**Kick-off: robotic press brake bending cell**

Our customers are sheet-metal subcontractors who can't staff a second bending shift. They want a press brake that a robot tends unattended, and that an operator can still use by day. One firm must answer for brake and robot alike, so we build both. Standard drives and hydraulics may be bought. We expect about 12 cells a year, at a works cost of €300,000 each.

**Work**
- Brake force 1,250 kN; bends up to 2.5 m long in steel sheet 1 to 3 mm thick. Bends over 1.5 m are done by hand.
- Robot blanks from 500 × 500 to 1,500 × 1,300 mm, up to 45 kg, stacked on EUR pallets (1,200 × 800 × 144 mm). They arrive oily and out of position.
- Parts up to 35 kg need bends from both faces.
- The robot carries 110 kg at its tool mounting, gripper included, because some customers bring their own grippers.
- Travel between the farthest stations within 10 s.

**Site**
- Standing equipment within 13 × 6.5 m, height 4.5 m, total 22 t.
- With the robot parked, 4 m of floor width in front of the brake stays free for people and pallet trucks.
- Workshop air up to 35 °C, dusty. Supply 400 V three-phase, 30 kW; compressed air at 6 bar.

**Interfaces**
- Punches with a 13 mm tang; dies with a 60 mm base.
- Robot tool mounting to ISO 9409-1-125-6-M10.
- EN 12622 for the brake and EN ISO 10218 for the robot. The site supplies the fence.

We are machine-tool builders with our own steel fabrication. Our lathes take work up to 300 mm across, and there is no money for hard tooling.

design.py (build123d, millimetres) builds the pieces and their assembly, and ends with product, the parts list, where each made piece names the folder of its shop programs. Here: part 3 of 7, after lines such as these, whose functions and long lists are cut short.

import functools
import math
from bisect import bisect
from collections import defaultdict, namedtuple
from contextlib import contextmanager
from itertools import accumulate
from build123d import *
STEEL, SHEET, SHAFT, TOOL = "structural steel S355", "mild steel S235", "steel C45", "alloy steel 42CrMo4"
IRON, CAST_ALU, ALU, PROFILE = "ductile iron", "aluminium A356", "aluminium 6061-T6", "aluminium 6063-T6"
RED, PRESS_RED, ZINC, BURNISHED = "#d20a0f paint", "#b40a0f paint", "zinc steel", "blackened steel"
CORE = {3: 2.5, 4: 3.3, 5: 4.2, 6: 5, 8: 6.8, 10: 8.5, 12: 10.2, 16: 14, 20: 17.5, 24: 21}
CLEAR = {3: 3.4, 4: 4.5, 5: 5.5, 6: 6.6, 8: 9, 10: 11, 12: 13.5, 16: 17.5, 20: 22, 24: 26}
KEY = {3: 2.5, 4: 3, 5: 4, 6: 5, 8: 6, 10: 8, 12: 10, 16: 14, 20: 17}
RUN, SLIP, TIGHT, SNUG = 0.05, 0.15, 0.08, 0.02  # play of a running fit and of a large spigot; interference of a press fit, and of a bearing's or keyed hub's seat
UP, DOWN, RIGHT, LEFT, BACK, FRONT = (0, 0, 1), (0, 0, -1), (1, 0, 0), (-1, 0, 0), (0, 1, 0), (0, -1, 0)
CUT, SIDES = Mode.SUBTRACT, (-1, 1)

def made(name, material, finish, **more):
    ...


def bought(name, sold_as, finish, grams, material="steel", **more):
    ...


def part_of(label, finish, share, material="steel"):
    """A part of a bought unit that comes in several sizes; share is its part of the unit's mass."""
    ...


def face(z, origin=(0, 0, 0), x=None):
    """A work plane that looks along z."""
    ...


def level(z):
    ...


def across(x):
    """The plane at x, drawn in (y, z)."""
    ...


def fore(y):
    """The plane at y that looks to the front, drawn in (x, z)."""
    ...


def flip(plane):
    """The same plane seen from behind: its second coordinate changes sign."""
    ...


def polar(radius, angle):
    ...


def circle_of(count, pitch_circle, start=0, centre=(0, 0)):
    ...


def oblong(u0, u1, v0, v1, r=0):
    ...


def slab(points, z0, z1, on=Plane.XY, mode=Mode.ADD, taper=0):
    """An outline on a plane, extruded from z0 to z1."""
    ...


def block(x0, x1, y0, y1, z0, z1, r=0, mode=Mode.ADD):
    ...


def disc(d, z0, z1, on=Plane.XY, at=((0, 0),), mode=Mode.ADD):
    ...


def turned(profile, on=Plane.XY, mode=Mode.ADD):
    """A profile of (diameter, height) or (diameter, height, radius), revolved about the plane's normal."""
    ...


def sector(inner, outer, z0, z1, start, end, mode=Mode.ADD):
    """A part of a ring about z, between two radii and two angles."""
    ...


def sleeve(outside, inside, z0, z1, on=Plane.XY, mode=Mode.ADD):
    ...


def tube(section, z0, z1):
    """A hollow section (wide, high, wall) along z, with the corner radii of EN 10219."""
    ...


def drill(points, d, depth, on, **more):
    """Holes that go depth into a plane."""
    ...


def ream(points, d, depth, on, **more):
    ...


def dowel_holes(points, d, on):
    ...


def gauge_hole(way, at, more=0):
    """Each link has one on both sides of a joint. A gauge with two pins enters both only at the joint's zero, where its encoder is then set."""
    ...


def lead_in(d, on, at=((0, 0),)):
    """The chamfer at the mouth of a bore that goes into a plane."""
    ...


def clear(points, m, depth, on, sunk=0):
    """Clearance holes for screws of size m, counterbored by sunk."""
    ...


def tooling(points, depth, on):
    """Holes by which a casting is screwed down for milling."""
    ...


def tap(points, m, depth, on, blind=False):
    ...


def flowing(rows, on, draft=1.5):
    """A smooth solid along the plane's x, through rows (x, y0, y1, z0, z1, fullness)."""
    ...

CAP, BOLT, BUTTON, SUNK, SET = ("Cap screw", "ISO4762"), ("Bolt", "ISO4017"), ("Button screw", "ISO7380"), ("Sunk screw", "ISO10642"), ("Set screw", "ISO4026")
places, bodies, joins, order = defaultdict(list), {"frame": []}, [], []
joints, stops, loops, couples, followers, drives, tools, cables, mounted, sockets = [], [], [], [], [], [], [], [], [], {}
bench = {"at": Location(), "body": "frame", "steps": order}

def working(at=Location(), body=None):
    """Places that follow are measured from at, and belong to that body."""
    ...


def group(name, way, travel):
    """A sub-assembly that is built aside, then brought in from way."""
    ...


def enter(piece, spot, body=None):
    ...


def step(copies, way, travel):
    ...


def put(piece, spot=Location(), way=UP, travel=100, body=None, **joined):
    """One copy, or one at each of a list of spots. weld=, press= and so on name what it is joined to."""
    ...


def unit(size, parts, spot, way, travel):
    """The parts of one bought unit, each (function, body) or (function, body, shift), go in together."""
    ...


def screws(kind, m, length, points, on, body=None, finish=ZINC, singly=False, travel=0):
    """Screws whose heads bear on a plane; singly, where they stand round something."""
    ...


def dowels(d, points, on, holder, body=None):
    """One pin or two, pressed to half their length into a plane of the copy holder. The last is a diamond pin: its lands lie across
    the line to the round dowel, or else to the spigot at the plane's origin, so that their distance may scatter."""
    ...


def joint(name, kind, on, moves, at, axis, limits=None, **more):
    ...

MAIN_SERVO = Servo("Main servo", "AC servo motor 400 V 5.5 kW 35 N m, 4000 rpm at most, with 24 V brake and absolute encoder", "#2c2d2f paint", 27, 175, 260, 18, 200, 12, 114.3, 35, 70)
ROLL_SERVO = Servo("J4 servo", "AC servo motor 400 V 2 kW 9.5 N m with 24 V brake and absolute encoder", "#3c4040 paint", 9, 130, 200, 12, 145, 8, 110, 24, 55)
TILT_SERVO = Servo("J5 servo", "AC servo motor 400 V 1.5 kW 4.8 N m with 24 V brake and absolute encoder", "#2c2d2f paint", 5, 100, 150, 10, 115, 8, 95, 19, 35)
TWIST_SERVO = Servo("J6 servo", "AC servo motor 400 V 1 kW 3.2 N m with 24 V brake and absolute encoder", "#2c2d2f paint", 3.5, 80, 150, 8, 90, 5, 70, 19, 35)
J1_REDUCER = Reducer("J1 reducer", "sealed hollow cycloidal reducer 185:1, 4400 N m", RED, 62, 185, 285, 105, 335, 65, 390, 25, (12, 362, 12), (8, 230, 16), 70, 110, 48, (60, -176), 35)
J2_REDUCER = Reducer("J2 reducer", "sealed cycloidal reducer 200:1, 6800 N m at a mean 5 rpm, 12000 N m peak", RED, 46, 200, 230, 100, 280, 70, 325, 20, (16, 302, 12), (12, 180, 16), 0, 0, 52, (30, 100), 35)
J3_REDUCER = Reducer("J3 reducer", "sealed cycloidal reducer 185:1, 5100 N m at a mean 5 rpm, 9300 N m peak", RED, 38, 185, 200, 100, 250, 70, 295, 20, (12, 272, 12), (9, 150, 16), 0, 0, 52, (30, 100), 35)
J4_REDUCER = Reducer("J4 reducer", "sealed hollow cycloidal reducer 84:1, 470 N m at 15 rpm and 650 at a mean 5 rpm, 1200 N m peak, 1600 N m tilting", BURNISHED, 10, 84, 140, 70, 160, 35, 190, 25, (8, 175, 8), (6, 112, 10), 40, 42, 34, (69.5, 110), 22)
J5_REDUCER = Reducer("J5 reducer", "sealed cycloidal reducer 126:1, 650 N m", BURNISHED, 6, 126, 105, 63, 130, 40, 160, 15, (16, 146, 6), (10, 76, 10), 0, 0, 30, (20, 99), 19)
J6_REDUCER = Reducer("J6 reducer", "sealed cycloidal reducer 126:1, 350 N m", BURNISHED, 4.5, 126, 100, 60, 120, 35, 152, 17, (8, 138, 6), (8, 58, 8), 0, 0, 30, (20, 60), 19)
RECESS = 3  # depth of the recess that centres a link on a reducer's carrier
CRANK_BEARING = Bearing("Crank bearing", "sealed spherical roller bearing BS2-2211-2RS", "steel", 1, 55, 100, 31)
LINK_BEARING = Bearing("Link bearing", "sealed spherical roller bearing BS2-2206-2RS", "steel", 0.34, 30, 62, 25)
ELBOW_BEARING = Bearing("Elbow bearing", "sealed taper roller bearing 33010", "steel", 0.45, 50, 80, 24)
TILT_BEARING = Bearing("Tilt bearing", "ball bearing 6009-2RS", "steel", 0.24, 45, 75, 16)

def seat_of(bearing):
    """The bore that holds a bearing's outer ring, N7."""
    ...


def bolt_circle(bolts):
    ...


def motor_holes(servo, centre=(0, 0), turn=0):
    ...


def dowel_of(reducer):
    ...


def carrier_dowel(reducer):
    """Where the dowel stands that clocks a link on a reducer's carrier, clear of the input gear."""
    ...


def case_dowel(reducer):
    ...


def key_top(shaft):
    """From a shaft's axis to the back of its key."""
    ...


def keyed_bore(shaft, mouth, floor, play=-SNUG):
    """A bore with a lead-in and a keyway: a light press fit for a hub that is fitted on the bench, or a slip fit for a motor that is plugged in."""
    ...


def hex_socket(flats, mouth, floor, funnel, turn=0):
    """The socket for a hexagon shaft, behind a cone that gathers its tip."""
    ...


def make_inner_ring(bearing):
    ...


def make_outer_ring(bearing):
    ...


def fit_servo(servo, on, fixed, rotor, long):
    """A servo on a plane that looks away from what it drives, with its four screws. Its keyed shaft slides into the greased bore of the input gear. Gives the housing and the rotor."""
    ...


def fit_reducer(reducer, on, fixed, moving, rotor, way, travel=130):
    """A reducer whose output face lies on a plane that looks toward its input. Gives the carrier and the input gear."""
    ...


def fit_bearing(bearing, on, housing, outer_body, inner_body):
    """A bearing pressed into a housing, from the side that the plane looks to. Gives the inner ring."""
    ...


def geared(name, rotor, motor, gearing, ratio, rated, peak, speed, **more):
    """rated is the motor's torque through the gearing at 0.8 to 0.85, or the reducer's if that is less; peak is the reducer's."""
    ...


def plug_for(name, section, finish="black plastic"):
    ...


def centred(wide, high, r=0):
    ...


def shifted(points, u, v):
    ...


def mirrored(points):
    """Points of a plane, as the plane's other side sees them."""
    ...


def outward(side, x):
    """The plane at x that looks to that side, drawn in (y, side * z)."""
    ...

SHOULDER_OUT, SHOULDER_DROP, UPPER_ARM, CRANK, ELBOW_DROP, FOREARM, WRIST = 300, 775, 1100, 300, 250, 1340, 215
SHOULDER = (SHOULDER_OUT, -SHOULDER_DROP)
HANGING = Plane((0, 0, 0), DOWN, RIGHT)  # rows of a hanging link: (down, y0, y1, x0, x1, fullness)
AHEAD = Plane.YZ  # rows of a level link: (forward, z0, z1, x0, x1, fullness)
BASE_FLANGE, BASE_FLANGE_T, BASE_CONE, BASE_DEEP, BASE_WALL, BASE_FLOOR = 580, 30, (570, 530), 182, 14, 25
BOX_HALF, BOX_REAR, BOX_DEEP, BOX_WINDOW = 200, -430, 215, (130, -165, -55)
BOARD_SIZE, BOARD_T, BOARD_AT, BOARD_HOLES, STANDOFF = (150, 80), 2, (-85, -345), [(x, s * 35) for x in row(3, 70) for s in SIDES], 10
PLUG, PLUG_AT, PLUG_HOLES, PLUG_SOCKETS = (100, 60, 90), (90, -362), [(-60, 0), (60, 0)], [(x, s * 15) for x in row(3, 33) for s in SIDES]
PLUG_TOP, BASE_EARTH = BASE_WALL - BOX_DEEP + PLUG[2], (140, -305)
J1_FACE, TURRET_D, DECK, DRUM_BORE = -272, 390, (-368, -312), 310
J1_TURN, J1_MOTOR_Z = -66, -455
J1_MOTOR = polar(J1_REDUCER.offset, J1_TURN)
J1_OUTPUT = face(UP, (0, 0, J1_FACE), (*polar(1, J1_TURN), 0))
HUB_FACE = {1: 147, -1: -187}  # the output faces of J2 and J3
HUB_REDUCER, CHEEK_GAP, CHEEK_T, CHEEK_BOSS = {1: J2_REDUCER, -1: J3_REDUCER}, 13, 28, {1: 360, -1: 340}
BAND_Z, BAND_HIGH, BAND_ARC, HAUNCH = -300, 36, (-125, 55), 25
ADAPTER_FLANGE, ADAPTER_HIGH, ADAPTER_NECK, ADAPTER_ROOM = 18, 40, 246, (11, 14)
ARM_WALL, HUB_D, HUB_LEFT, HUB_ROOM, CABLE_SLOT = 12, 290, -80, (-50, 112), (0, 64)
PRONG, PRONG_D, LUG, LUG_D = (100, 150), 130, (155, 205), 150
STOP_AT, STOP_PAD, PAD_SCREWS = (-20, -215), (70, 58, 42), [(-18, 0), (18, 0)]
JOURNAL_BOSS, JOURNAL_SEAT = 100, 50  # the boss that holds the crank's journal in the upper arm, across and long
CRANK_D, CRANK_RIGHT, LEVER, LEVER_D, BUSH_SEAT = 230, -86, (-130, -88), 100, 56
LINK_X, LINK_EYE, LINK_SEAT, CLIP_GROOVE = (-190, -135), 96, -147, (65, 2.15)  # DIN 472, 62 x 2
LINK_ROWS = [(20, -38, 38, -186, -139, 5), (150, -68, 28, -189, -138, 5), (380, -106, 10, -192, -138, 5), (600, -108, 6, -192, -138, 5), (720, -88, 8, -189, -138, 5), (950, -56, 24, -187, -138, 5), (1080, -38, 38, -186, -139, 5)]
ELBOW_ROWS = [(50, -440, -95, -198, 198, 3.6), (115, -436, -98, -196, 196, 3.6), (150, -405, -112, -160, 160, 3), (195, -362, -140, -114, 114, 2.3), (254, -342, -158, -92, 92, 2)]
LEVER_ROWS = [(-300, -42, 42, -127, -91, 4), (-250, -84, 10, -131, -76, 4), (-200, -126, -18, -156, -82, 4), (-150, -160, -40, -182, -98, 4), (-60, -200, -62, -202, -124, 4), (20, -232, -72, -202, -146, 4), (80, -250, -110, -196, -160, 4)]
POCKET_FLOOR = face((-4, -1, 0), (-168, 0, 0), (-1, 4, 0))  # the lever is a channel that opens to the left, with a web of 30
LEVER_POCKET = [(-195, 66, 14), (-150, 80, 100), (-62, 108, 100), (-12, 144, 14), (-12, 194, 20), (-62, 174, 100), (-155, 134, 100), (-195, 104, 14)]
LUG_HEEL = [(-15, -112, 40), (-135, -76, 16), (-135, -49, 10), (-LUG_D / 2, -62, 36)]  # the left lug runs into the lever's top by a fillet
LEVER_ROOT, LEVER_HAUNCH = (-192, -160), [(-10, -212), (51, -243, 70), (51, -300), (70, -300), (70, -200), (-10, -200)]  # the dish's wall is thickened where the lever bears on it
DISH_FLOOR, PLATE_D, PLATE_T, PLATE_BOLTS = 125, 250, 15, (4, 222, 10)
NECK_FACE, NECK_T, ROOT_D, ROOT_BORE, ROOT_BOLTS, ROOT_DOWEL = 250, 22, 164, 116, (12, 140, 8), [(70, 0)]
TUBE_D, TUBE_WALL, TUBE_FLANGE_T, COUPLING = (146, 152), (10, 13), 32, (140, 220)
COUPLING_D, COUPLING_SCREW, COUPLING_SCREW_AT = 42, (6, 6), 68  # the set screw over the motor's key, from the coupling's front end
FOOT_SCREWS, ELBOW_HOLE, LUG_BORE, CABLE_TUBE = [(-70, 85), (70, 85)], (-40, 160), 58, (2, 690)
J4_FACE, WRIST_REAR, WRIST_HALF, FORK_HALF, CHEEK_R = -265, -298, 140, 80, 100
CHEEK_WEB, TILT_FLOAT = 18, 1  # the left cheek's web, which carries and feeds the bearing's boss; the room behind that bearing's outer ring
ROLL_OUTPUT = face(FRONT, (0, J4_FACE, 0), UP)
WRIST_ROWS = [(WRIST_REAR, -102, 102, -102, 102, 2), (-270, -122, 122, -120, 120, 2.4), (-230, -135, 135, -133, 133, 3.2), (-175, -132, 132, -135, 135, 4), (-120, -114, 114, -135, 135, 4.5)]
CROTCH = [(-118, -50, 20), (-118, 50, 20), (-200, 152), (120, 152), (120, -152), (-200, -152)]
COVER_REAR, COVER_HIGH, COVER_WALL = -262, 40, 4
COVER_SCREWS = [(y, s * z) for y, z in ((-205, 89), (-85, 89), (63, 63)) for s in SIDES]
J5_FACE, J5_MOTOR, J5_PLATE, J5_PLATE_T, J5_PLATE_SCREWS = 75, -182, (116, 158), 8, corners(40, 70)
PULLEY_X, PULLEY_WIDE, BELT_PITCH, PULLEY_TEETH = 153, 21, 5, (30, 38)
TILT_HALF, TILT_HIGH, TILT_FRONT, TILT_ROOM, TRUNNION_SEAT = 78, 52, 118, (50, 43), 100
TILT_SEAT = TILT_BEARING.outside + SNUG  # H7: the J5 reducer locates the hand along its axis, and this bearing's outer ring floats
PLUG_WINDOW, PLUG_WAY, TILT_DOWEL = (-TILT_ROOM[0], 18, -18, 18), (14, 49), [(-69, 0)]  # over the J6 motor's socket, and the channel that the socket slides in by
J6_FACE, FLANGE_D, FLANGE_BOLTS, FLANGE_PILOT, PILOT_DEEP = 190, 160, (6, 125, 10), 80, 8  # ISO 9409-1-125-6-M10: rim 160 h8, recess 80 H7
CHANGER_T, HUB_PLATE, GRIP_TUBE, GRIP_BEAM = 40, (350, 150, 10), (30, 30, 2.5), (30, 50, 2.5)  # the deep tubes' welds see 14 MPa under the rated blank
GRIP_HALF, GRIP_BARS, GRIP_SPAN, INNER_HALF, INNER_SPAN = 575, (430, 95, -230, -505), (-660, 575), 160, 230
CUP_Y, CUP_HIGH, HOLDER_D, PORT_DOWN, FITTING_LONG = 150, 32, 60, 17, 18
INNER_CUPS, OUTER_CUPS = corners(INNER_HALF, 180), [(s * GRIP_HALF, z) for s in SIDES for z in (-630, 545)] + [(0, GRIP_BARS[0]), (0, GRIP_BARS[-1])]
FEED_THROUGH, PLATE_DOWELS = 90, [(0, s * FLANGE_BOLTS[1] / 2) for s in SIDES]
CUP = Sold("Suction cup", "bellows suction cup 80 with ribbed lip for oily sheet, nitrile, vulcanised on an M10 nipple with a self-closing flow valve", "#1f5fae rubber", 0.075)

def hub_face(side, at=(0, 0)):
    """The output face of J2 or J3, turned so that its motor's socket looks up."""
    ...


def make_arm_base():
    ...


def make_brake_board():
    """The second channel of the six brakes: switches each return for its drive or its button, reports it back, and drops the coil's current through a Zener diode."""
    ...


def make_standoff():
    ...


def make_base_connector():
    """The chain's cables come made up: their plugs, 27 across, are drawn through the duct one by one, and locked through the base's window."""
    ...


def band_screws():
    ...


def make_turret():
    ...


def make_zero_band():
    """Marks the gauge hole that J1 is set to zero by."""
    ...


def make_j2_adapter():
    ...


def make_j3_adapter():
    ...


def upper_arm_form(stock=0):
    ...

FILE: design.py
@made("Upper arm", IRON, RED)
def make_upper_arm():
    with BuildPart() as arm:
        add(upper_arm_form())
        for side, x in ((1, 136), (-1, -78)):
            tooling([(0, side * z) for z in (-330, -780)], 25, outward(side, x))
        tap(bolt_circle(J2_REDUCER.out_bolts), 16, HUB_FACE[1] - HUB_ROOM[1], across(HUB_FACE[1]))
        tap(shifted(PAD_SCREWS, *STOP_AT), 12, 20, across(138))
        dowel_holes(carrier_dowel(J2_REDUCER), dowel_of(J2_REDUCER), hub_face(1))
        gauge_hole(BACK, (HUB_FACE[1] - 17, HUB_D / 2 - 2.5, 0))
    return arm.part


@bought("Stop pad", "polyurethane stop buffer 70 x 58 x 42 with steel core", "black plastic", 450)
def make_stop_pad():
    with BuildPart() as pad:
        slab(centred(*STOP_PAD[:2], 8), 0, STOP_PAD[2])
        clear(PAD_SCREWS, 12, STOP_PAD[2], level(STOP_PAD[2]), sunk=27)
    return pad.part


def journal_profile():
    seat, d, wide, collar = CRANK_BEARING.bore + SNUG, CRANK_BEARING.bore + TIGHT, CRANK_BEARING.wide, HUB_LEFT - CRANK_RIGHT
    long = wide + collar + JOURNAL_SEAT - 2
    return [(0, 0), (seat - 2, 0), (seat, 1), (seat, wide), (64, wide), (64, wide + collar), (d, wide + collar), (d, long - 1), (d - 2, long), (0, long)]


@made("Crank journal", SHAFT, BURNISHED)
def make_crank_journal():
    with BuildPart() as journal:
        turned(journal_profile())
    return journal.part


def crank_form(stock=0):
    left, b, pin = HUB_FACE[-1] - RECESS - stock, CRANK_BEARING, [(-CRANK, 0)]
    with BuildPart() as crank:
        turned([(0, left + stock), (CRANK_D - 6, left + stock, 4), (CRANK_D, -109), (CRANK_D - 2, CRANK_RIGHT, 4), (0, CRANK_RIGHT)], Plane.YZ)
        disc(CRANK_D - 14, left, CRANK_RIGHT + stock, Plane.YZ)
        add(flowing([(-CRANK, -38, 38, -127, -91, 5), (-200, -52, 52, -128, -90, 5), (-60, -92, 92, -129, -89, 5)], AHEAD))
        turned([(0, LEVER[0] - stock), (LEVER_D - 2, LEVER[0] - stock), (LEVER_D, -109), (LEVER_D - 2, LEVER[1] + stock), (0, LEVER[1] + stock)], face(RIGHT, (0, *pin[0])))
        disc(b.outside - 11, left, 0, Plane.YZ, mode=CUT)
        disc(BUSH_SEAT - 2 * stock, LEVER[0] - 10, LEVER[1] + 10, Plane.YZ, pin, CUT)
        if not stock:
            disc(J3_REDUCER.carrier, left, HUB_FACE[-1], Plane.YZ, mode=CUT)
            disc(seat_of(b), CRANK_RIGHT - b.wide, CRANK_RIGHT, Plane.YZ, mode=CUT)
            lead_in(J3_REDUCER.carrier, outward(-1, left))
            lead_in(seat_of(b), across(CRANK_RIGHT))
            lead_in(BUSH_SEAT, outward(-1, LEVER[0]), pin)
    return crank.part


@made("Crank", IRON, RED)
def make_crank():
    with BuildPart() as crank:
        add(crank_form())
        tooling([(-160, 25), (-160, -25), (-225, 0)], LEVER[1] - LEVER[0], across(LEVER[1]))
        tap(bolt_circle(J3_REDUCER.out_bolts), 16, 34, hub_face(-1), blind=True)
        dowel_holes(carrier_dowel(J3_REDUCER), dowel_of(J3_REDUCER), hub_face(-1))
        gauge_hole(FRONT, (HUB_FACE[-1] + 27, 1.5 - CRANK_D / 2, 0))
    return crank.part


def link_form(stock=0):
    b, eyes = LINK_BEARING, [(0, 0), (0, -UPPER_ARM)]
    pocket = [(r[0], r[1] + 16, r[2] - 16, -250, -156, 5) for r in LINK_ROWS[1:-1]]
    with BuildPart() as link:
        add(flowing(LINK_ROWS, HANGING))
        add(flowing([(*r[:3], r[3] + 12, r[4], r[5]) for r in pocket], HANGING), mode=CUT)
        for eye in eyes:
            turned([(0, LINK_X[0]), (LINK_EYE - 2, LINK_X[0], 3), (LINK_EYE, -164), (LINK_EYE, LINK_X[1]), (0, LINK_X[1])], face(RIGHT, (0, *eye)))
        disc(b.outside - 8, *LINK_X, Plane.YZ, eyes, CUT)
        if not stock:
            disc(seat_of(b), LINK_X[0], LINK_SEAT, Plane.YZ, eyes, CUT)
            disc(CLIP_GROOVE[0], LINK_SEAT - b.wide - CLIP_GROOVE[1], LINK_SEAT - b.wide, Plane.YZ, eyes, CUT)
            lead_in(seat_of(b), outward(-1, LINK_X[0]), mirrored(eyes))
    return link.part


@made("Link", CAST_ALU, RED)
def make_link():
    with BuildPart() as link:
        add(link_form())
    return link.part


@bought("Link circlip", "circlip for a bore, DIN 472 62 x 2", BURNISHED, 11, "spring steel", flexible=True)
def make_link_circlip():
    with BuildPart() as clip:
        sector(CLIP_GROOVE[0] / 2 - 5.5, CLIP_GROOVE[0] / 2, 0, 2, 10, 350)
    return clip.part


def link_pin_profile():
    """Tight in its bearing's inner ring, and a close slip fit in the bush, where a screw draws it home."""
    b, long = LINK_BEARING, LEVER[1] - LINK_SEAT + LINK_BEARING.wide - 1
    seat, d = b.bore + SNUG, b.bore - 0.02
    return [(0, -6), (38, -6), (40, -5), (40, 0), (seat, 0), (seat, b.wide - 1), (d, b.wide - 1), (d, long - 1), (d - 2, long), (0, long)]


@made("Link pin", TOOL, BURNISHED)
def make_link_pin():
    with BuildPart() as pin:
        turned(link_pin_profile())
        tap([(0, 0)], 12, 26, level(link_pin_profile()[-1][1]), blind=True)
    return pin.part


PIN_WASHER, LINK_WASHER, WASHER_SEAT = (44, CLEAR[12], 6), (70, CLEAR[12], 6), 76


def link_bush_profile():
    """From the bearing's face: a nose for its inner ring, a flange, and the shank that is pressed into a lever's eye."""
    bore, d, flange, long = LINK_BEARING.bore, BUSH_SEAT + RUN, LEVER[0] - LINK_SEAT, LEVER[1] - LINK_SEAT
    return [(bore + 1, 0), (39, 0), (40, 0.5), (40, flange - 4), (BUSH_SEAT + 20, flange - 4), (BUSH_SEAT + 20, flange), (d, flange), (d, long - 1), (d - 2, long), (bore, long), (bore, 0.5)]


@made("Link bush", SHAFT, BURNISHED)
def make_link_bush():
    """Carries the link pin right up to its bearing, and spreads the pin's load in the cast eye."""
    with BuildPart() as bush:
        turned(link_bush_profile())
    return bush.part


def washer_profile(size=PIN_WASHER):
    outside, bore, high = size
    return [(bore, 0), (outside - 1, 0), (outside, 0.5), (outside, high - 1), (outside - 2, high), (bore, high)]


@made("Pin washer", SHAFT, ZINC)
def make_pin_washer():
    with BuildPart() as washer:
        turned(washer_profile())
    return washer.part


@made("Link washer", SHAFT, ZINC)
def make_link_washer():
    """Lies on the bush's end and on the eye round it, so that the bush can't creep out."""
    with BuildPart() as washer:
        turned(washer_profile(LINK_WASHER))
    return washer.part


FOREARM_AXIS = face(BACK, (0, 0, -ELBOW_DROP), UP)


def elbow_room():
    """The core: the dish for the motor, and the neck that leads into the forearm."""
    floor = DISH_FLOOR - RECESS
    with BuildPart() as room:
        add(flowing([(20, -428, -107, -184, 184, 3.4), (70, -424, -110, -180, 180, 3.4), (floor, -405, -116, -158, 158, 3)], AHEAD))
        split(bisect_by=across(LEVER_ROOT[1]))
        turned([(0, floor - 5), (192, floor - 5), (192, 165, 20), (164, NECK_FACE - NECK_T), (ROOT_BORE, NECK_FACE - NECK_T), (ROOT_BORE, NECK_FACE + 40), (0, NECK_FACE + 40)], FOREARM_AXIS)
    return room.part


def elbow_skin(stock=0):
    with BuildPart() as elbow:
        add(flowing(ELBOW_ROWS, AHEAD))
        add(flowing(LEVER_ROWS, AHEAD))
        slab(LEVER_POCKET, 0, 70, POCKET_FLOOR, CUT, taper=-2)
        slab(LEVER_HAUNCH, *LEVER_ROOT, Plane.YZ)
        for side in SIDES:
            lug = [(-LUG_D / 2, LUG_D / 2, 74), (LUG_D / 2, LUG_D / 2, 74), (LUG_D / 2, -60, 60), (122, -170), (122, -262), (56, -262), (56, -190, 40), *(LUG_HEEL if side < 0 else [(-LUG_D / 2, -45, 60)])]
            slab([(p[0], side * p[1], *p[2:]) for p in lug], LUG[0], LUG[1], outward(side, 0), taper=1)
            disc(112, LUG[1] - 5, LUG[1] + 3 + stock, outward(side, 0))
        turned([(0, LEVER[0] - stock), (LEVER_D - 2, LEVER[0] - stock), (LEVER_D, -109), (LEVER_D - 2, LEVER[1]), (0, LEVER[1])], face(RIGHT, (0, -CRANK, 0)))
        disc(WASHER_SEAT, LEVER[1] - 5, LEVER[1] + stock, Plane.YZ, [(-CRANK, 0)])
        disc(WASHER_SEAT, LEVER[1] + stock, LEVER[1] + 30, Plane.YZ, [(-CRANK, 0)], CUT)  # the seat of the pin's washer
        slab(oblong(-95, 95, 62, 108, 10), -415, -445)
        split(bisect_by=face(BACK, (0, 4 - CRANK - LEVER_D / 2, 0)))  # a flat to stand on
    return elbow.part


def elbow_form(stock=0):
    with BuildPart() as elbow:
        add(elbow_skin(stock))
        add(elbow_room(), mode=CUT)
        disc(LUG_BORE - 2 * stock, -LUG[1] - 10, LUG[1] + 10, Plane.YZ, mode=CUT)
        disc(BUSH_SEAT - 2 * stock, LEVER[0] - 10, LEVER[1] + 10, Plane.YZ, [(-CRANK, 0)], CUT)
        if not stock:
            disc(PLATE_D, DISH_FLOOR - RECESS - 1, DISH_FLOOR, FOREARM_AXIS, mode=CUT)
            disc(ROOT_D, NECK_FACE, NECK_FACE + 10, FOREARM_AXIS, mode=CUT)
            disc(LEVER_D + 4, LEVER[0], LEVER[0] - 10, Plane.YZ, [(-CRANK, 0)], CUT)
            lead_in(BUSH_SEAT, outward(-1, LEVER[0]), [(-CRANK, 0)])
            for side in SIDES:
                lead_in(LUG_BORE, outward(side, side * (LUG[1] + 3)))
    return elbow.part


CAP_BOLTS, CAP_D, CAP_T, SHIM_T = (4, 80, 8), 102, 14, 0.5


@made("Elbow", CAST_ALU, RED)
def make_elbow():
    with BuildPart() as elbow:
        add(elbow_form())
        tooling([(-125, 130), (-125, -130), (122, 75), (122, -75)], 90, flip(FOREARM_AXIS.offset(90)))
        for side in SIDES:
            tooling([(y, side * z) for y, z in ((35, -85), (80, -230))], 70, outward(side, side * LUG[1]))
        dowel_holes(ROOT_DOWEL, 8, FOREARM_AXIS.offset(NECK_FACE))
        for side in SIDES:
            tap(bolt_circle(CAP_BOLTS), 8, 18, outward(side, side * (LUG[1] + 3)), blind=True)
        tap(bolt_circle(PLATE_BOLTS), 10, 18, flip(FOREARM_AXIS.offset(DISH_FLOOR)), blind=True)
        clear(bolt_circle(ROOT_BOLTS), 8, NECK_T, FOREARM_AXIS.offset(NECK_FACE))
        drill([ELBOW_HOLE], 40, 75, level(-105))  # for the wrist's cables
        tap(mirrored(FOOT_SCREWS), 8, 14, face(DOWN, (0, 0, -445)), blind=True)
    return elbow.part


@made("Elbow plate", ALU, "aluminium")
def make_elbow_plate():
    """Takes the valves of a customer's gripper."""
    with BuildPart() as flat:
        block(-175, 175, -15, 135, 0, 8, 10)
        clear(FOOT_SCREWS, 8, 8, level(8))
    return flat.part


def elbow_pin_profile():
    """Its shoulder presses the bearing's cone."""
    d, body, long = ELBOW_BEARING.bore - 0.02, LUG_BORE - 0.02, LUG[1] + 3 + SHIM_T - PRONG[1]
    tip = -long - ELBOW_BEARING.wide
    return [(0, tip), (d - 2, tip), (d, tip + 1), (d, -long), (body - 1, -long), (body, 0.5 - long), (body, 0), (CAP_D, 0), (CAP_D, CAP_T - 2), (CAP_D - 4, CAP_T), (0, CAP_T)]


@made("Elbow pin", SHAFT, "#8d9090 paint")
def make_elbow_pin():
    with BuildPart() as pin:
        turned(elbow_pin_profile())
        clear(bolt_circle(CAP_BOLTS), 8, CAP_T, level(CAP_T), sunk=8)
    return pin.part


@made("Elbow shim", "stainless steel 304", "stainless steel")
def make_elbow_shim():
    """Sets the preload of the elbow's bearings: it is cut from the thickness that is measured."""
    with BuildPart() as shim:
        sleeve(CAP_D, LUG_BORE + 1, 0, SHIM_T)
        clear(bolt_circle(CAP_BOLTS), 8, SHIM_T, level(SHIM_T))
    return shim.part


@made("J4 motor plate", ALU, "#6e0a10 paint")
def make_j4_motor_plate():
    centre = (J4_REDUCER.offset, 0)
    with BuildPart() as flat:
        disc(PLATE_D - SLIP, 0, PLATE_T)
        disc(ROLL_SERVO.pilot, 0, PLATE_T, at=[centre], mode=CUT)
        clear(bolt_circle(PLATE_BOLTS), 10, PLATE_T, level(PLATE_T))
        tap(motor_holes(ROLL_SERVO, centre), 8, PLATE_T, level(PLATE_T))
    return flat.part


SEAT_DEEP = J4_REDUCER.length - J4_REDUCER.seat - J4_REDUCER.thick + 9
TUBE_LONG = FOREARM + J4_FACE - J4_REDUCER.seat - J4_REDUCER.thick - NECK_FACE


def forearm_form(stock=0):
    (rear, front), r, end = TUBE_D, J4_REDUCER, TUBE_LONG
    root = ROOT_D - SLIP + 2 * stock
    with BuildPart() as forearm:
        turned([(ROOT_BORE, -stock), (root, -stock), (root, 8), (ROOT_D - 4, 8), (ROOT_D - 4, 30, 30), (rear, 70, 60), (front, end - TUBE_FLANGE_T, 3), (r.flange, end - TUBE_FLANGE_T), (r.flange, end + stock),
                (front - 2 * TUBE_WALL[1], end + stock), (rear - 2 * TUBE_WALL[0], 70, 60), (ROOT_BORE, 40, 60)])
        disc(r.pilot - 6, end - SEAT_DEEP - 2, end + stock, mode=CUT)
        if not stock:
            disc(r.pilot, end - SEAT_DEEP, end, mode=CUT)
            lead_in(r.pilot, level(end))
    return forearm.part


@made("Forearm", CAST_ALU, RED)
def make_forearm():
    with BuildPart() as forearm:
        add(forearm_form())
        tap(bolt_circle(ROOT_BOLTS), 8, 20, flip(Plane.XY), blind=True)
        clear(bolt_circle(J4_REDUCER.case_bolts), 8, TUBE_FLANGE_T, level(TUBE_LONG))
        dowel_holes(ROOT_DOWEL, 8, flip(Plane.XY))
        dowel_holes(case_dowel(J4_REDUCER), dowel_of(J4_REDUCER), level(TUBE_LONG))
        gauge_hole(LEFT, (-J4_REDUCER.flange / 2, 0, TUBE_LONG - TUBE_FLANGE_T / 2))
    return forearm.part


SHAFT_START = DISH_FLOOR - PLATE_T + ROLL_SERVO.reach + 3
SHAFT_LONG = FOREARM + J4_FACE - J4_REDUCER.gear_span[1] + 29.5 - SHAFT_START


@made("Drive shaft", SHAFT, BURNISHED)
def make_drive_shaft():
    """Runs at 2660 rpm at most, 0.6 of its critical speed. In the coupling alone its tip droops by 2, which the input gear's cone gathers."""
    with BuildPart() as shaft:
        slab(circle_of(6, J4_REDUCER.shaft / math.cos(math.pi / 6)), 0, SHAFT_LONG)
    return shaft.part


@made("Cable tube", PROFILE, "aluminium")
def make_cable_tube():
    """Keeps the wrist's cables off the drive shaft."""
    with BuildPart() as pipe:
        sleeve(J4_REDUCER.hollow, J4_REDUCER.hollow - 2 * CABLE_TUBE[0], 0, CABLE_TUBE[1])
    return pipe.part


@bought("Shaft coupling", "sleeve coupling, 24 keyed to 22 hexagon", BURNISHED, 400)
def make_shaft_coupling():
    """Slides onto the motor's shaft up to the floor of its bore, and is locked by a set screw on the key."""
    long, wall = COUPLING[1] - COUPLING[0], COUPLING[1] - SHAFT_START + 0.5
    with BuildPart() as coupling:
        disc(COUPLING_D, 0, long)
        keyed_bore(ROLL_SERVO.shaft, long, wall + 2.5, RUN)
        hex_socket(J4_REDUCER.shaft, 0, wall, 29)
        tap([(0, 0)], COUPLING_SCREW[0], COUPLING_D / 2 - key_top(ROLL_SERVO.shaft), face(BACK, (0, COUPLING_D / 2, COUPLING_SCREW_AT)))
    return coupling.part


COVER_OUTLINE = [(COVER_REAR, -CHEEK_R, 55), (CHEEK_R, -CHEEK_R, CHEEK_R - 1), (CHEEK_R, CHEEK_R, CHEEK_R - 1), (COVER_REAR, CHEEK_R, 55)]


def wrist_room():
    """The core: the motor's room and the windows to both sides."""
    rows = [(-243, -118, 118, -116, 116, 3), (-180, -120, 120, -120, 120, 4), (-124, -102, 102, -120, 120, 4.5)]
    with BuildPart() as room:
        add(flowing(rows, AHEAD))
        slab(shifted(CROTCH, -11, 0), -150, 150, Plane.YZ, CUT)
        slab(shifted(oblong(-53, 52, -54, 54, 8), J5_MOTOR, 0), -WRIST_HALF - 40, WRIST_HALF + 40, Plane.YZ)
        slab(shifted(oblong(-18, 18, 40, 63, 6), J5_MOTOR, 0), 0, WRIST_HALF + 40, Plane.YZ)  # lets the motor's socket pass
        disc(70, 225, 340, fore(0))
    return room.part


def wrist_skin(stock=0):
    with BuildPart() as wrist:
        add(flowing(WRIST_ROWS, AHEAD))
        for side in SIDES:
            slab(COVER_OUTLINE, 0, WRIST_HALF, outward(side, 0))
        slab(shifted(centred(*J5_PLATE, 18), J5_MOTOR, 0), 0, WRIST_HALF + stock, Plane.YZ)
    return wrist.part


def wrist_form(stock=0):
    r, b = J5_REDUCER, TILT_BEARING
    with BuildPart() as wrist:
        add(wrist_skin(stock))
        slab(CROTCH, -FORK_HALF, FORK_HALF, Plane.YZ, CUT)
        add(wrist_room(), mode=CUT)
        disc(J4_REDUCER.pilot + 6, -J4_FACE + RECESS + stock, -WRIST_REAR, fore(0), mode=CUT)
        disc(r.pilot - 2 * stock, 0, WRIST_HALF + 10, Plane.YZ, mode=CUT)
        disc(r.flange + 4, J5_FACE + r.seat + stock, WRIST_HALF + 10, Plane.YZ, mode=CUT)
        disc(b.outside - 9, 0, -WRIST_HALF - 10, Plane.YZ, mode=CUT)
        turned([(104, WRIST_HALF), (104, FORK_HALF + CHEEK_WEB, 6), (160, FORK_HALF + CHEEK_WEB, 6), (160, WRIST_HALF)], outward(-1, 0), CUT)
        slab(oblong(-112, -66, -52, 52, 8), FORK_HALF + CHEEK_WEB, WRIST_HALF, outward(-1, 0), CUT)
        if not stock:
            disc(TILT_SEAT, TILT_FLOAT - TRUNNION_SEAT, -WRIST_HALF, Plane.YZ, mode=CUT)
            disc(J4_REDUCER.carrier, -J4_FACE, -J4_FACE + RECESS, fore(0), mode=CUT)
            lead_in(r.pilot, across(J5_FACE + r.seat))
            lead_in(TILT_SEAT, outward(-1, -WRIST_HALF))
            lead_in(J4_REDUCER.carrier, ROLL_OUTPUT.offset(RECESS))
    return wrist.part


@made("Wrist housing", CAST_ALU, RED)
def make_wrist_housing():
    with BuildPart() as wrist:
        add(wrist_form())
        for side in SIDES:
            tooling([(-95, -68), (-95, 68)], WRIST_HALF - FORK_HALF, outward(side, side * WRIST_HALF))
        tap(bolt_circle(J4_REDUCER.out_bolts), 10, 22, ROLL_OUTPUT)
        tap(bolt_circle(J5_REDUCER.case_bolts), 6, 16, across(J5_FACE + J5_REDUCER.seat), blind=True)
        tap(shifted(J5_PLATE_SCREWS, J5_MOTOR, 0), 6, 13.5, across(WRIST_HALF), blind=True)
        for side in SIDES:
            tap(COVER_SCREWS, 5, 11, outward(side, side * WRIST_HALF), blind=True)
        dowel_holes(carrier_dowel(J4_REDUCER), dowel_of(J4_REDUCER), ROLL_OUTPUT)
        dowel_holes(case_dowel(J5_REDUCER), dowel_of(J5_REDUCER), across(J5_FACE + J5_REDUCER.seat))
        gauge_hole(DOWN, (0, J4_FACE + 13, -132), 3)
        gauge_hole(UP, (FORK_HALF + 16, 0, CHEEK_R))
    return wrist.part


@made("Wrist cover", "PA12", RED)
def make_wrist_cover():
    def shell(inset, high, edge):
        with BuildPart(mode=Mode.PRIVATE) as dome:
            slab([(y - math.copysign(inset, y), z - math.copysign(inset, z), r - inset) for y, z, r in COVER_OUTLINE], 0, high)
            fillet(dome.faces().sort_by(Axis.Z)[-1].edges(), edge)
        return dome.part
    outer, room = shell(1, COVER_HIGH, 20), shell(1 + COVER_WALL, COVER_HIGH - COVER_WALL, 20 - COVER_WALL)
    with BuildPart() as cover:
        add(outer)
        add(room, mode=CUT)
        disc(16, 0, 30, at=COVER_SCREWS)
        clear(COVER_SCREWS, 5, COVER_HIGH, level(COVER_HIGH), sunk=COVER_HIGH - 16)
    return cover.part


@made("J5 motor plate", STEEL, BURNISHED)
def make_j5_motor_plate():
    with BuildPart() as flat:
        slab(centred(*J5_PLATE, 18), 0, J5_PLATE_T)
        disc(TILT_SERVO.pilot, 0, J5_PLATE_T, mode=CUT)
        with BuildSketch(), Locations(*J5_PLATE_SCREWS):  # the belt is tensioned along these
            SlotOverall(CLEAR[6] + 4, CLEAR[6])
        extrude(amount=J5_PLATE_T, mode=CUT)
        tap(motor_holes(TILT_SERVO), 8, J5_PLATE_T, level(J5_PLATE_T))
    return flat.part


def pulley_d(teeth):
    return round(teeth * BELT_PITCH / math.pi - 1.14, 1)


def pulley(teeth, flange):
    d = pulley_d(teeth)
    with BuildPart() as wheel:
        disc(d, 0, PULLEY_WIDE)
        if flange:
            for z in (0, PULLEY_WIDE - 1.5):
                disc(d + 2 * flange, z, z + 1.5)
        keyed_bore(TILT_SERVO.shaft, 0, PULLEY_WIDE)
    return wheel.part


@bought("Motor pulley", "timing pulley HTD 5M-15, 30 teeth, two flanges, bore 19 keyed", "aluminium", 90, "aluminium")
def make_motor_pulley():
    return pulley(PULLEY_TEETH[0], 3.5)


@bought("Reducer pulley", "timing pulley HTD 5M-15, 38 teeth, no flanges, bore 19 keyed", "aluminium", 150, "aluminium")
def make_reducer_pulley():
    """The slack belt is hooked over the motor's pulley, then slid sideways onto this one."""
    return pulley(PULLEY_TEETH[1], 0)


@bought("Wrist belt", "timing belt HTD 535-5M-15", "black rubber", 35, "rubber CR", flexible=True)
def make_wrist_belt():
    small, large = (pulley_d(t) / 2 for t in PULLEY_TEETH)
    lean = math.degrees(math.asin((large - small) / -J5_MOTOR))
    with BuildPart() as belt:
        for thick, mode in ((2, Mode.ADD), (0, CUT)):
            (a, b), (c, d) = polar(small + thick, 90 + lean), polar(large + thick, 90 + lean)
            with BuildSketch(level(3)):
                with BuildLine():
                    ThreePointArc((J5_MOTOR + a, b), (J5_MOTOR - small - thick, 0), (J5_MOTOR + a, -b))
                    Line((J5_MOTOR + a, -b), (c, -d))
                    ThreePointArc((c, -d), (large + thick, 0), (c, d))
                    Line((c, d), (J5_MOTOR + a, b))
                make_face()
            extrude(amount=15, mode=mode)
    return belt.part


TILT_AXIS, TILT_HUB, TILT_SPIGOT, TRUNNION_BOSS, TRUNNION_BORE = face(BACK), 122, 112, 80, 40


def tilt_room():
    with BuildPart() as room:
        slab(oblong(-TILT_ROOM[0], TILT_ROOM[0], -TILT_ROOM[1], TILT_ROOM[1], 9), -40, TILT_FRONT + 60, TILT_AXIS)
        slab(oblong(-PLUG_WAY[0], PLUG_WAY[0], -PLUG_WAY[1], 0, 4), 0, TILT_FRONT + 60, TILT_AXIS)
        block(*PLUG_WINDOW, 20, TILT_HIGH + 20, 8)
    return room.part


def tilt_skin(stock=0):
    with BuildPart() as tilt:
        slab(oblong(-50, TILT_FRONT - 10, -TILT_HIGH, TILT_HIGH, 14), -TILT_ROOM[0] - 12, TILT_ROOM[0] + 12, Plane.YZ)
        slab(oblong(-PLUG_WAY[0] - 9, PLUG_WAY[0] + 9, -PLUG_WAY[1] - 9, 0, 5), PLUG_WINDOW[3], TILT_FRONT - 20, TILT_AXIS)
        disc(TILT_HUB, TILT_ROOM[0], TILT_HALF + stock, Plane.YZ)
        disc(TRUNNION_BOSS, -TILT_ROOM[0], -TILT_HALF - stock, Plane.YZ)
        turned([(0, TILT_FRONT - 32), (130, TILT_FRONT - 32), (J6_REDUCER.flange, TILT_FRONT - 20), (J6_REDUCER.flange, TILT_FRONT + stock), (0, TILT_FRONT + stock)], TILT_AXIS)
    return tilt.part


def tilt_form(stock=0):
    with BuildPart() as tilt:
        add(tilt_skin(stock))
        add(tilt_room(), mode=CUT)
        disc(TRUNNION_BORE - 2 * stock, -TILT_HALF - stock, 0, Plane.YZ, mode=CUT)
        if not stock:
            disc(J5_REDUCER.carrier, J5_FACE, TILT_HALF, Plane.YZ, mode=CUT)
            disc(TILT_SPIGOT + 10, TILT_FRONT - 5, TILT_FRONT, TILT_AXIS, mode=CUT)
            lead_in(J5_REDUCER.carrier, across(TILT_HALF))
            lead_in(TILT_SPIGOT + 10, TILT_AXIS.offset(TILT_FRONT))
            lead_in(TRUNNION_BORE, outward(-1, -TILT_HALF))
    return tilt.part


@made("Tilt housing", CAST_ALU, RED)
def make_tilt_housing():
    with BuildPart() as tilt:
        add(tilt_form())
        tap(bolt_circle(J5_REDUCER.out_bolts), 10, 17, across(J5_FACE), blind=True)
        tap(bolt_circle(J6_REDUCER.case_bolts), 6, 15, TILT_AXIS.offset(TILT_FRONT), blind=True)
        dowel_holes(carrier_dowel(J5_REDUCER), dowel_of(J5_REDUCER), across(J5_FACE))
        dowel_holes(TILT_DOWEL, 6, TILT_AXIS.offset(TILT_FRONT))
        gauge_hole(UP, (TILT_HALF - 11, 0, TILT_HUB / 2))
    return tilt.part


def trunnion_profile():
    """From under its head: the bearing's seat, a neck that the bearing passes freely, and a stem that is pressed into the tilt housing up to the neck's shoulder."""
    b, head = TILT_BEARING, TRUNNION_SEAT + TILT_BEARING.wide
    d, neck, stem, shoulder, long = b.bore + SNUG, b.bore - 0.5, TRUNNION_BORE + TIGHT, head - TILT_HALF, head - TILT_ROOM[0] - 2
    return [(30, -long), (stem - 2, -long), (stem, 1 - long), (stem, -shoulder), (neck, -shoulder), (neck, -b.wide - 1), (d, -b.wide), (d, 0), (54, 0), (54, 4), (52, 5), (32, 5), (28, 3), (28, 1 - long)]


@made("Trunnion", SHAFT, BURNISHED)
def make_trunnion():
    with BuildPart() as trunnion:
        turned(trunnion_profile())
    return trunnion.part


J6_ADAPTER_T = J6_FACE - J6_REDUCER.seat - J6_REDUCER.thick - TILT_FRONT


def j6_adapter_profile():
    r, spigot, bore = J6_REDUCER, TILT_SPIGOT + 10 - RUN, TWIST_SERVO.pilot
    return [(bore + 1, -4), (spigot - 1, -4), (spigot, -3.5), (spigot, 0), (r.flange, 0), (r.flange, J6_ADAPTER_T), (r.pilot + 1, J6_ADAPTER_T), (r.pilot, J6_ADAPTER_T - 0.5), (r.pilot, 10), (bore, 10), (bore, -3.5)]


@made("J6 adapter", ALU, RED)
def make_j6_adapter():
    with BuildPart() as adapter:
        turned(j6_adapter_profile())
        clear(bolt_circle(J6_REDUCER.case_bolts), 6, J6_ADAPTER_T, level(J6_ADAPTER_T))
        tap(motor_holes(TWIST_SERVO), 5, 14, level(10))
        dowel_holes(case_dowel(J6_REDUCER), dowel_of(J6_REDUCER), level(J6_ADAPTER_T))
        dowel_holes(TILT_DOWEL, 6, flip(Plane.XY))
        gauge_hole(BACK, (0, J6_REDUCER.flange / 2, J6_ADAPTER_T / 2))
    return adapter.part


FLANGE_T = WRIST - J6_FACE
HEAD_ROOM, FLANGE_WEB = J6_REDUCER.out_bolts[1] + 16, FLANGE_T - PILOT_DEEP - 9  # the recess for the screws' heads


def flange_profile():
    seat = J6_REDUCER.carrier
    return [(seat + 1, -RECESS), (FLANGE_D - 2, -RECESS), (FLANGE_D, 1 - RECESS), (FLANGE_D, FLANGE_T - 1), (FLANGE_D - 2, FLANGE_T), (FLANGE_PILOT + 1, FLANGE_T), (FLANGE_PILOT, FLANGE_T - 0.5),
            (FLANGE_PILOT, FLANGE_T - PILOT_DEEP), (HEAD_ROOM, FLANGE_T - PILOT_DEEP), (HEAD_ROOM, FLANGE_WEB), (24, FLANGE_WEB), (24, 0), (seat, 0), (seat, 0.5 - RECESS)]


@made("Tool flange", SHAFT, BURNISHED)
def make_tool_flange():
    with BuildPart() as flange:
        turned(flange_profile())
        clear(bolt_circle(J6_REDUCER.out_bolts), 8, FLANGE_WEB, level(FLANGE_WEB))
        tap(circle_of(*FLANGE_BOLTS[:2]), 10, FLANGE_T + RECESS, level(FLANGE_T))
        ream([polar(FLANGE_BOLTS[1] / 2, 90)], 10, FLANGE_T + RECESS, level(FLANGE_T))
        dowel_holes(carrier_dowel(J6_REDUCER), dowel_of(J6_REDUCER), face(DOWN, x=BACK))
        gauge_hole(LEFT, (-FLANGE_D / 2, 0, FLANGE_T / 2))
    return flange.part

def changer_half():
    """One half of the changer, with its side of the feed-through."""
    half = CHANGER_T / 2
    turned([(0, 0), (FLANGE_D - 2, 0), (FLANGE_D, 1), (FLANGE_D, half - 1), (FLANGE_D - 2, half), (0, half)])
    block(-20, 20, FLANGE_D / 2 - 6, FEED_THROUGH + 10, 0, half, 3)


@part_of("master", None, 0.6, "aluminium")
def make_changer_master(_):  # its locking balls are left off
    half = CHANGER_T / 2
    with BuildPart() as master:
        changer_half()
        turned([(0, 2 - PILOT_DEEP), (FLANGE_PILOT - RUN - 1, 2 - PILOT_DEEP), (FLANGE_PILOT - RUN, 2.5 - PILOT_DEEP), (FLANGE_PILOT - RUN, 0), (0, 0)])
        turned([(0, half), (70 - RUN, half), (70 - RUN, half + 12), (64, half + 15), (0, half + 15)])
        disc(10 - RUN, -8, 0, at=[polar(FLANGE_BOLTS[1] / 2, 90)])
        disc(10 - RUN, half, half + 10, at=circle_of(2, 92))
        clear(circle_of(*FLANGE_BOLTS[:2]), 10, half, level(half), sunk=11)
    return master.part


@part_of("tool plate", None, 0.4, "aluminium")
def make_changer_plate(_):
    half = CHANGER_T / 2
    with BuildPart() as tool:
        changer_half()
        disc(70, 0, half, mode=CUT)
        disc(10, 0, 11, at=circle_of(2, 92), mode=CUT)
        tap(bolt_circle(FLANGE_BOLTS), 10, 16, level(half), blind=True)
        dowel_holes([p[::-1] for p in PLATE_DOWELS], 8, level(half))
    return tool.part


EJECTOR_HOLES, EJECTOR_HIGH = [(-30, 0), (30, 0)], 27


@made("Gripper plate", ALU, "#303033 paint")
def make_gripper_plate():
    wide, high, thick = HUB_PLATE
    with BuildPart() as flat:
        block(-wide / 2 - 10, wide / 2 + 10, -high / 2, high / 2, 0, thick, 10)
        clear(circle_of(*FLANGE_BOLTS[:2]), 10, thick, level(thick))
        tap(EJECTOR_HOLES, 5, thick, level(thick))
        ream(PLATE_DOWELS, 8, thick, level(thick))
        drill([(FEED_THROUGH, 0)], 26, thick, level(thick))
    return flat.part


@bought("Vacuum ejector", "vacuum ejector 6 bar, 100 l/min, with 24 V normally open suction valve, 24 V blow-off valve, check valve and vacuum switch", "#303033 plastic", 350, "PA6-GF30")
def make_vacuum_ejector():
    with BuildPart() as ejector:
        block(-40, 40, -22, 22, 0, EJECTOR_HIGH, 4)
        clear(EJECTOR_HOLES, 5, EJECTOR_HIGH, level(EJECTOR_HIGH))
    return ejector.part


def grip_tube(section, long, cups=()):
    deep, wall = section[1:]
    with BuildPart() as bar:
        tube(section, 0, long)
        if cups:
            drill([(0, z) for z in cups], 14, wall, fore(-deep / 2))  # lets the screws' heads through
            clear([(0, z) for z in cups], 8, wall, fore(deep / 2 - wall))
    return bar.part


BAR_LONG, FRAME_Y = 2 * GRIP_HALF - GRIP_BEAM[0], CHANGER_T + HUB_PLATE[2] + GRIP_BEAM[1] / 2
POST_Z_SPAN, STUB_Z_SPAN = (GRIP_BARS[2] + GRIP_BEAM[0] / 2, GRIP_BARS[1] - GRIP_BEAM[0] / 2), (GRIP_BARS[1] + GRIP_BEAM[0] / 2, INNER_SPAN)
SHORT_HOLDER, LONG_HOLDER = (CUP_Y - FRAME_Y - section[1] / 2 for section in (GRIP_BEAM, GRIP_TUBE))


@made("Gripper side", PROFILE, "aluminium")
def make_gripper_side():
    return grip_tube(GRIP_BEAM, GRIP_SPAN[1] - GRIP_SPAN[0], [z - GRIP_SPAN[0] for _, z in OUTER_CUPS[:2]])


@made("Gripper beam", PROFILE, "aluminium")
def make_gripper_beam():
    return grip_tube(GRIP_BEAM, BAR_LONG)


@made("Gripper bar", PROFILE, "aluminium")
def make_gripper_bar():
    return grip_tube(GRIP_TUBE, BAR_LONG, [BAR_LONG / 2])


@made("Gripper post", PROFILE, "aluminium")
def make_gripper_post():
    return grip_tube(GRIP_BEAM, POST_Z_SPAN[1] - POST_Z_SPAN[0], [INNER_CUPS[0][1] - POST_Z_SPAN[0]])


@made("Gripper stub", PROFILE, "aluminium")
def make_gripper_stub():
    return grip_tube(GRIP_BEAM, STUB_Z_SPAN[1] - STUB_Z_SPAN[0], [INNER_CUPS[1][1] - STUB_Z_SPAN[0]])


def holder_profile(long):
    return [(0, 0), (26, 0), (28, 1), (28, long - 36), (HOLDER_D, long - 26), (HOLDER_D, long - 1), (HOLDER_D - 2, long), (0, long)]


def cup_holder(long):
    with BuildPart() as holder:
        turned(holder_profile(long))
        tap([(0, 0)], 8, 13, flip(Plane.XY), blind=True)
        tap([(0, 0)], 10, 10, level(long), blind=True)
        drill([(0, 0)], 6, PORT_DOWN + 5, level(long), blind=True)
        drill([(0, long - PORT_DOWN)], CORE[6], HOLDER_D / 2, fore(-HOLDER_D / 2))
        tap([(0, long - PORT_DOWN)], 6, 9, fore(-HOLDER_D / 2), blind=True)
    return holder.part


@made("Short cup holder", ALU, "aluminium")
def make_short_cup_holder():
    return cup_holder(SHORT_HOLDER)


@made("Long cup holder", ALU, "aluminium")
def make_long_cup_holder():
    return cup_holder(LONG_HOLDER)


@bought("Hose fitting", "push-in fitting for hose 6, M6 with thread sealant", "nickel", 6, "brass", threads=[{"male": True, "d": 6, "pitch": 1, "from": [0, 0, 0], "to": [0, 0, -7]}])
def make_hose_fitting():
    with BuildPart() as fitting:
        slab(circle_of(6, 12.7), 0, 6)
        disc(6, -7, 0)
        disc(10.5, 6, FITTING_LONG)
        turned([(0, -7), (3.5, -7), (3.5, 8), (6.2, 8), (6.2, FITTING_LONG), (0, FITTING_LONG)], mode=CUT)
    return fitting.part


@bought("Suction cup", CUP.sold_as, CUP.finish, 60, "rubber NBR")
def make_suction_cup():
    """Holds 300 N at -0.6 bar, and 150 N sideways on dry sheet. The ribs in its lip press through oil."""
    with BuildPart() as cup:
        turned([(20, 0), (52, 0), (72, 10), (56, 18), (84, CUP_HIGH), (78, CUP_HIGH), (48, 18), (60, 11), (40, 10), (20, 10)])
        for turn in range(0, 360, 30):
            slab([(28, 20), (38, 30), (35, 30), (25, 20)], -1, 1, Plane((0, 0, 0), (*polar(1, turn), 0), (*polar(1, turn - 90), 0)))
    return cup.part


@bought("Cup nipple", CUP.sold_as, "aluminium", 15, "aluminium", threads=[{"male": True, "d": 10, "pitch": 1.5, "from": [0, 0, 0], "to": [0, 0, -9]}])
def make_cup_nipple():
    """Its head holds the rubber to the holder. Its valve, whose inside isn't drawn, shuts a cup that is uncovered or torn, so that the others keep their vacuum."""
    with BuildPart() as nipple:
        turned([(4, -9), (9, -9), (10, -8.5), (10, 0), (20, 0), (20, 10), (36, 10), (36, 12), (32, 13), (4, 13)])
        slab(circle_of(6, KEY[8] / math.cos(math.pi / 6)), 7, 13, mode=CUT)
    return nipple.part


GRIP_PLUG = plug_for("Gripper tube", GRIP_BEAM)


def fit_cups(holder, spots, long):
    """Cup holders on planes that look the way they suck, each with its cup and its fitting."""
    for spot in spots:
        with working(spot), group("cup", UP, 60):
            put(holder)
            put(make_hose_fitting, face(FRONT, (0, -HOLDER_D / 2, long - PORT_DOWN)), FRONT, 20)
            step([enter(part, level(long)) for part in (make_cup_nipple, make_suction_cup)], UP, 30)


def build_shoulder():
    r, servo, output = J1_REDUCER, MAIN_SERVO, J1_OUTPUT
    base = put(make_arm_base)
    floor = BASE_WALL - BOX_DEEP
    put(make_standoff, [(*p, floor) for p in shifted(BOARD_HOLES, *BOARD_AT)], travel=220)
    put(make_brake_board, (*BOARD_AT, floor + STANDOFF), travel=220)
    screws(CAP, 3, 6, shifted(BOARD_HOLES, *BOARD_AT), level(floor + STANDOFF + BOARD_T))
    put(make_base_connector, (*PLUG_AT, floor), travel=220)
    screws(CAP, 5, 12, shifted(PLUG_HOLES, *PLUG_AT), level(floor + 5))
    screws(BUTTON, 5, 8, [BASE_EARTH], level(floor))  # takes the protective conductor
    dowels(dowel_of(r), case_dowel(r), flip(output.offset(r.seat + r.thick)), base)
    j1 = fit_reducer(r, output, "carriage", "turret", "J1 rotor", DOWN)
    screws(CAP, 12, 45, bolt_circle(r.case_bolts), flip(output.offset(r.seat)))
    with working(body="turret"):
        with group("turret", DOWN, 250):
            turret = put(make_turret)
            dowels(dowel_of(r), carrier_dowel(r), output, turret)
        screws(CAP, 16, 110, bolt_circle(r.out_bolts), output.offset(r.length - 18))
        put(make_zero_band, way=(*polar(1, sum(BAND_ARC) / 2), 0), travel=260)
        for spot in band_screws():
            screws(BUTTON, 5, 12, [(0, 0)], spot.offset(1.5))
    joint("J1", "hinge", "carriage", "turret", (0, 0, J1_FACE + 50), UP, (-180, 180))
    motor = fit_servo(servo, face(DOWN, (*J1_MOTOR, J1_MOTOR_Z), (*polar(1, J1_TURN + 180), 0)), "turret", "J1 rotor", 40)
    geared("J1", "J1 rotor", motor, j1, r.ratio, 4400, 9300, 110)

    with working((0, *SHOULDER), "upper arm"):
        with group("upper arm and crank", DOWN, 400):
            arm = put(make_upper_arm)
            dowels(dowel_of(J2_REDUCER), carrier_dowel(J2_REDUCER), hub_face(1), arm)
            put(make_stop_pad, face(RIGHT, (138, *STOP_AT)), RIGHT)
            screws(CAP, 12, 30, shifted(PAD_SCREWS, *STOP_AT), across(138 + 15))
            journal = put(make_crank_journal, across(CRANK_RIGHT - CRANK_BEARING.wide), LEFT, press=arm)
            with group("crank", LEFT, 60):
                crank = put(make_crank, body="crank")
                dowels(dowel_of(J3_REDUCER), carrier_dowel(J3_REDUCER), hub_face(-1), crank, "crank")
                put(make_link_bush, face(RIGHT, (LINK_SEAT, -CRANK, 0)), LEFT, 60, "crank", press=crank)
                joins.append([fit_bearing(CRANK_BEARING, across(CRANK_RIGHT - CRANK_BEARING.wide), crank, "crank", "upper arm"), journal, "press"])
        joint("J2", "hinge", "turret", "upper arm", (HUB_FACE[1] + 50, 0, 0), RIGHT, (-75, 95))
        # The J3 reducer turns the crank against the turret, so its motor follows J2 + J3, and the forearm's moment bypasses the J2 drive;
        # J3 and its range are counted against the upper arm, which limits them
        joint("J3", "hinge", "upper arm", "crank", (CRANK_RIGHT - 9, 0, 0), RIGHT, (-60, 65))
        for side, name, link, adapter, torques in ((1, "J2", "upper arm", make_j2_adapter, (5950, 12000)), (-1, "J3", "crank", make_j3_adapter, (5100, 9300))):
            output, way, r = hub_face(side), (side, 0, 0), HUB_REDUCER[side]
            dowels(dowel_of(r), case_dowel(r), output.offset(r.seat), turret, "turret")
            gearing = fit_reducer(r, output, "turret", link, name + " rotor", way)
            screws(CAP, 16, 110, bolt_circle(r.out_bolts), output.offset(r.length - 18), link)
            seat = output.offset(r.seat + r.thick)
            put(adapter, seat, way, body="turret")
            screws(CAP, 12, 60, bolt_circle(r.case_bolts), seat.offset(ADAPTER_FLANGE), "turret")
            motor = fit_servo(servo, seat.offset(ADAPTER_HIGH), "turret", name + " rotor", 40)
            geared(name, name + " rotor", motor, gearing, side * r.ratio, *torques, 110, **({"with": "J2"} if side < 0 else {}))
    return arm


def build_wrist():
    r = J5_REDUCER
    wrist = put(make_wrist_housing)
    dowels(dowel_of(J4_REDUCER), carrier_dowel(J4_REDUCER), ROLL_OUTPUT, wrist)
    j4 = fit_reducer(J4_REDUCER, ROLL_OUTPUT, "forearm", "wrist", "J4 rotor", FRONT)
    screws(CAP, 10, 75, bolt_circle(J4_REDUCER.out_bolts), ROLL_OUTPUT.offset(J4_REDUCER.length - 12))
    put(make_cable_tube, ROLL_OUTPUT, FRONT, glue=j4[0])
    tilt = put(make_tilt_housing, way=BACK, travel=200, body="hand")
    with group("trunnion", LEFT, 100):  # pressed in while the J5 reducer's bore is open, through which an anvil backs the tilt housing
        trunnion = put(make_trunnion, outward(-1, -TRUNNION_SEAT - TILT_BEARING.wide), LEFT, body="hand", press=tilt)
        inner = unit(TILT_BEARING, [(make_outer_ring, "wrist"), (make_inner_ring, "hand")], outward(-1, -TRUNNION_SEAT), RIGHT, 80)[1]
        joins.append([inner, trunnion, "press"])
    dowels(dowel_of(r), carrier_dowel(r), across(J5_FACE), tilt, "hand")
    dowels(dowel_of(r), case_dowel(r), across(J5_FACE + r.seat), wrist)
    j5 = fit_reducer(r, across(J5_FACE), "wrist", "hand", "J5 input", RIGHT)
    screws(CAP, 6, 25, bolt_circle(r.case_bolts), across(J5_FACE + r.seat + r.thick))
    screws(CAP, 10, 65, bolt_circle(r.out_bolts), across(J5_FACE + r.length - 12), "hand")
    joint("J5", "hinge", "wrist", "hand", (J5_FACE + 30, 0, 0), RIGHT, (-120, 120))
    joint("J5 input", "hinge", "wrist", "J5 input", (J5_FACE + 30, 0, 0), RIGHT)
    with group("J5 motor", RIGHT, 220):
        put(make_j5_motor_plate, face(RIGHT, (WRIST_HALF, J5_MOTOR, 0)))
        motor = fit_servo(TILT_SERVO, face(LEFT, (WRIST_HALF, J5_MOTOR, 0), FRONT), "wrist", "J5 rotor", 20)
    screws(CAP, 6, 20, shifted(J5_PLATE_SCREWS, J5_MOTOR, 0), across(WRIST_HALF + J5_PLATE_T))
    small = put(make_motor_pulley, face(RIGHT, (PULLEY_X, J5_MOTOR, 0)), RIGHT, body="J5 rotor", press=motor[1])
    large = put(make_reducer_pulley, across(PULLEY_X), RIGHT, body="J5 input", press=j5[1])
    belt = enter(make_wrist_belt, across(PULLEY_X))  # a toothed belt, which is looped over the pulleys; its teeth are left off
    bench["steps"].append({"put": [belt], "in_place": "wound"})
    geared("J5", "J5 input", motor, j5, r.ratio, 600, 1500, 190)
    couples.append({"follows": "J5 rotor", "drive": "J5 input", "between": [small, large], "belt": belt})
    for side in SIDES:
        put(make_wrist_cover, outward(side, side * WRIST_HALF), (side, 0, 0), 60)
        screws(CAP, 5, 25, COVER_SCREWS, outward(side, side * (WRIST_HALF + 16)))

    r = J6_REDUCER
    with working(body="hand"):
        dowels(6, TILT_DOWEL, TILT_AXIS.offset(TILT_FRONT), tilt)
        with group("J6 motor", BACK, 200):
            adapter = put(make_j6_adapter, TILT_AXIS.offset(TILT_FRONT))
            motor = fit_servo(TWIST_SERVO, fore(TILT_FRONT - 4), "hand", "J6 rotor", 20)
        dowels(dowel_of(r), case_dowel(r), TILT_AXIS.offset(TILT_FRONT + J6_ADAPTER_T), adapter)
        j6 = fit_reducer(r, fore(J6_FACE), "hand", "flange", "J6 rotor", BACK)
        screws(CAP, 6, 50, bolt_circle(r.case_bolts), TILT_AXIS.offset(J6_FACE - r.seat))
    joint("J6", "hinge", "hand", "flange", (0, J6_FACE - 30, 0), BACK, (-360, 360))
    geared("J6", "J6 rotor", motor, j6, -r.ratio, 320, 800, 230)
    with working(body="flange"):
        nose = face(BACK, (0, J6_FACE, 0), UP)
        with group("flange", BACK, 100):
            dowels(dowel_of(r), carrier_dowel(r), fore(J6_FACE), put(make_tool_flange, nose, BACK))
        screws(CAP, 8, 20, bolt_circle(r.out_bolts), nose.offset(FLANGE_WEB))
    return j4
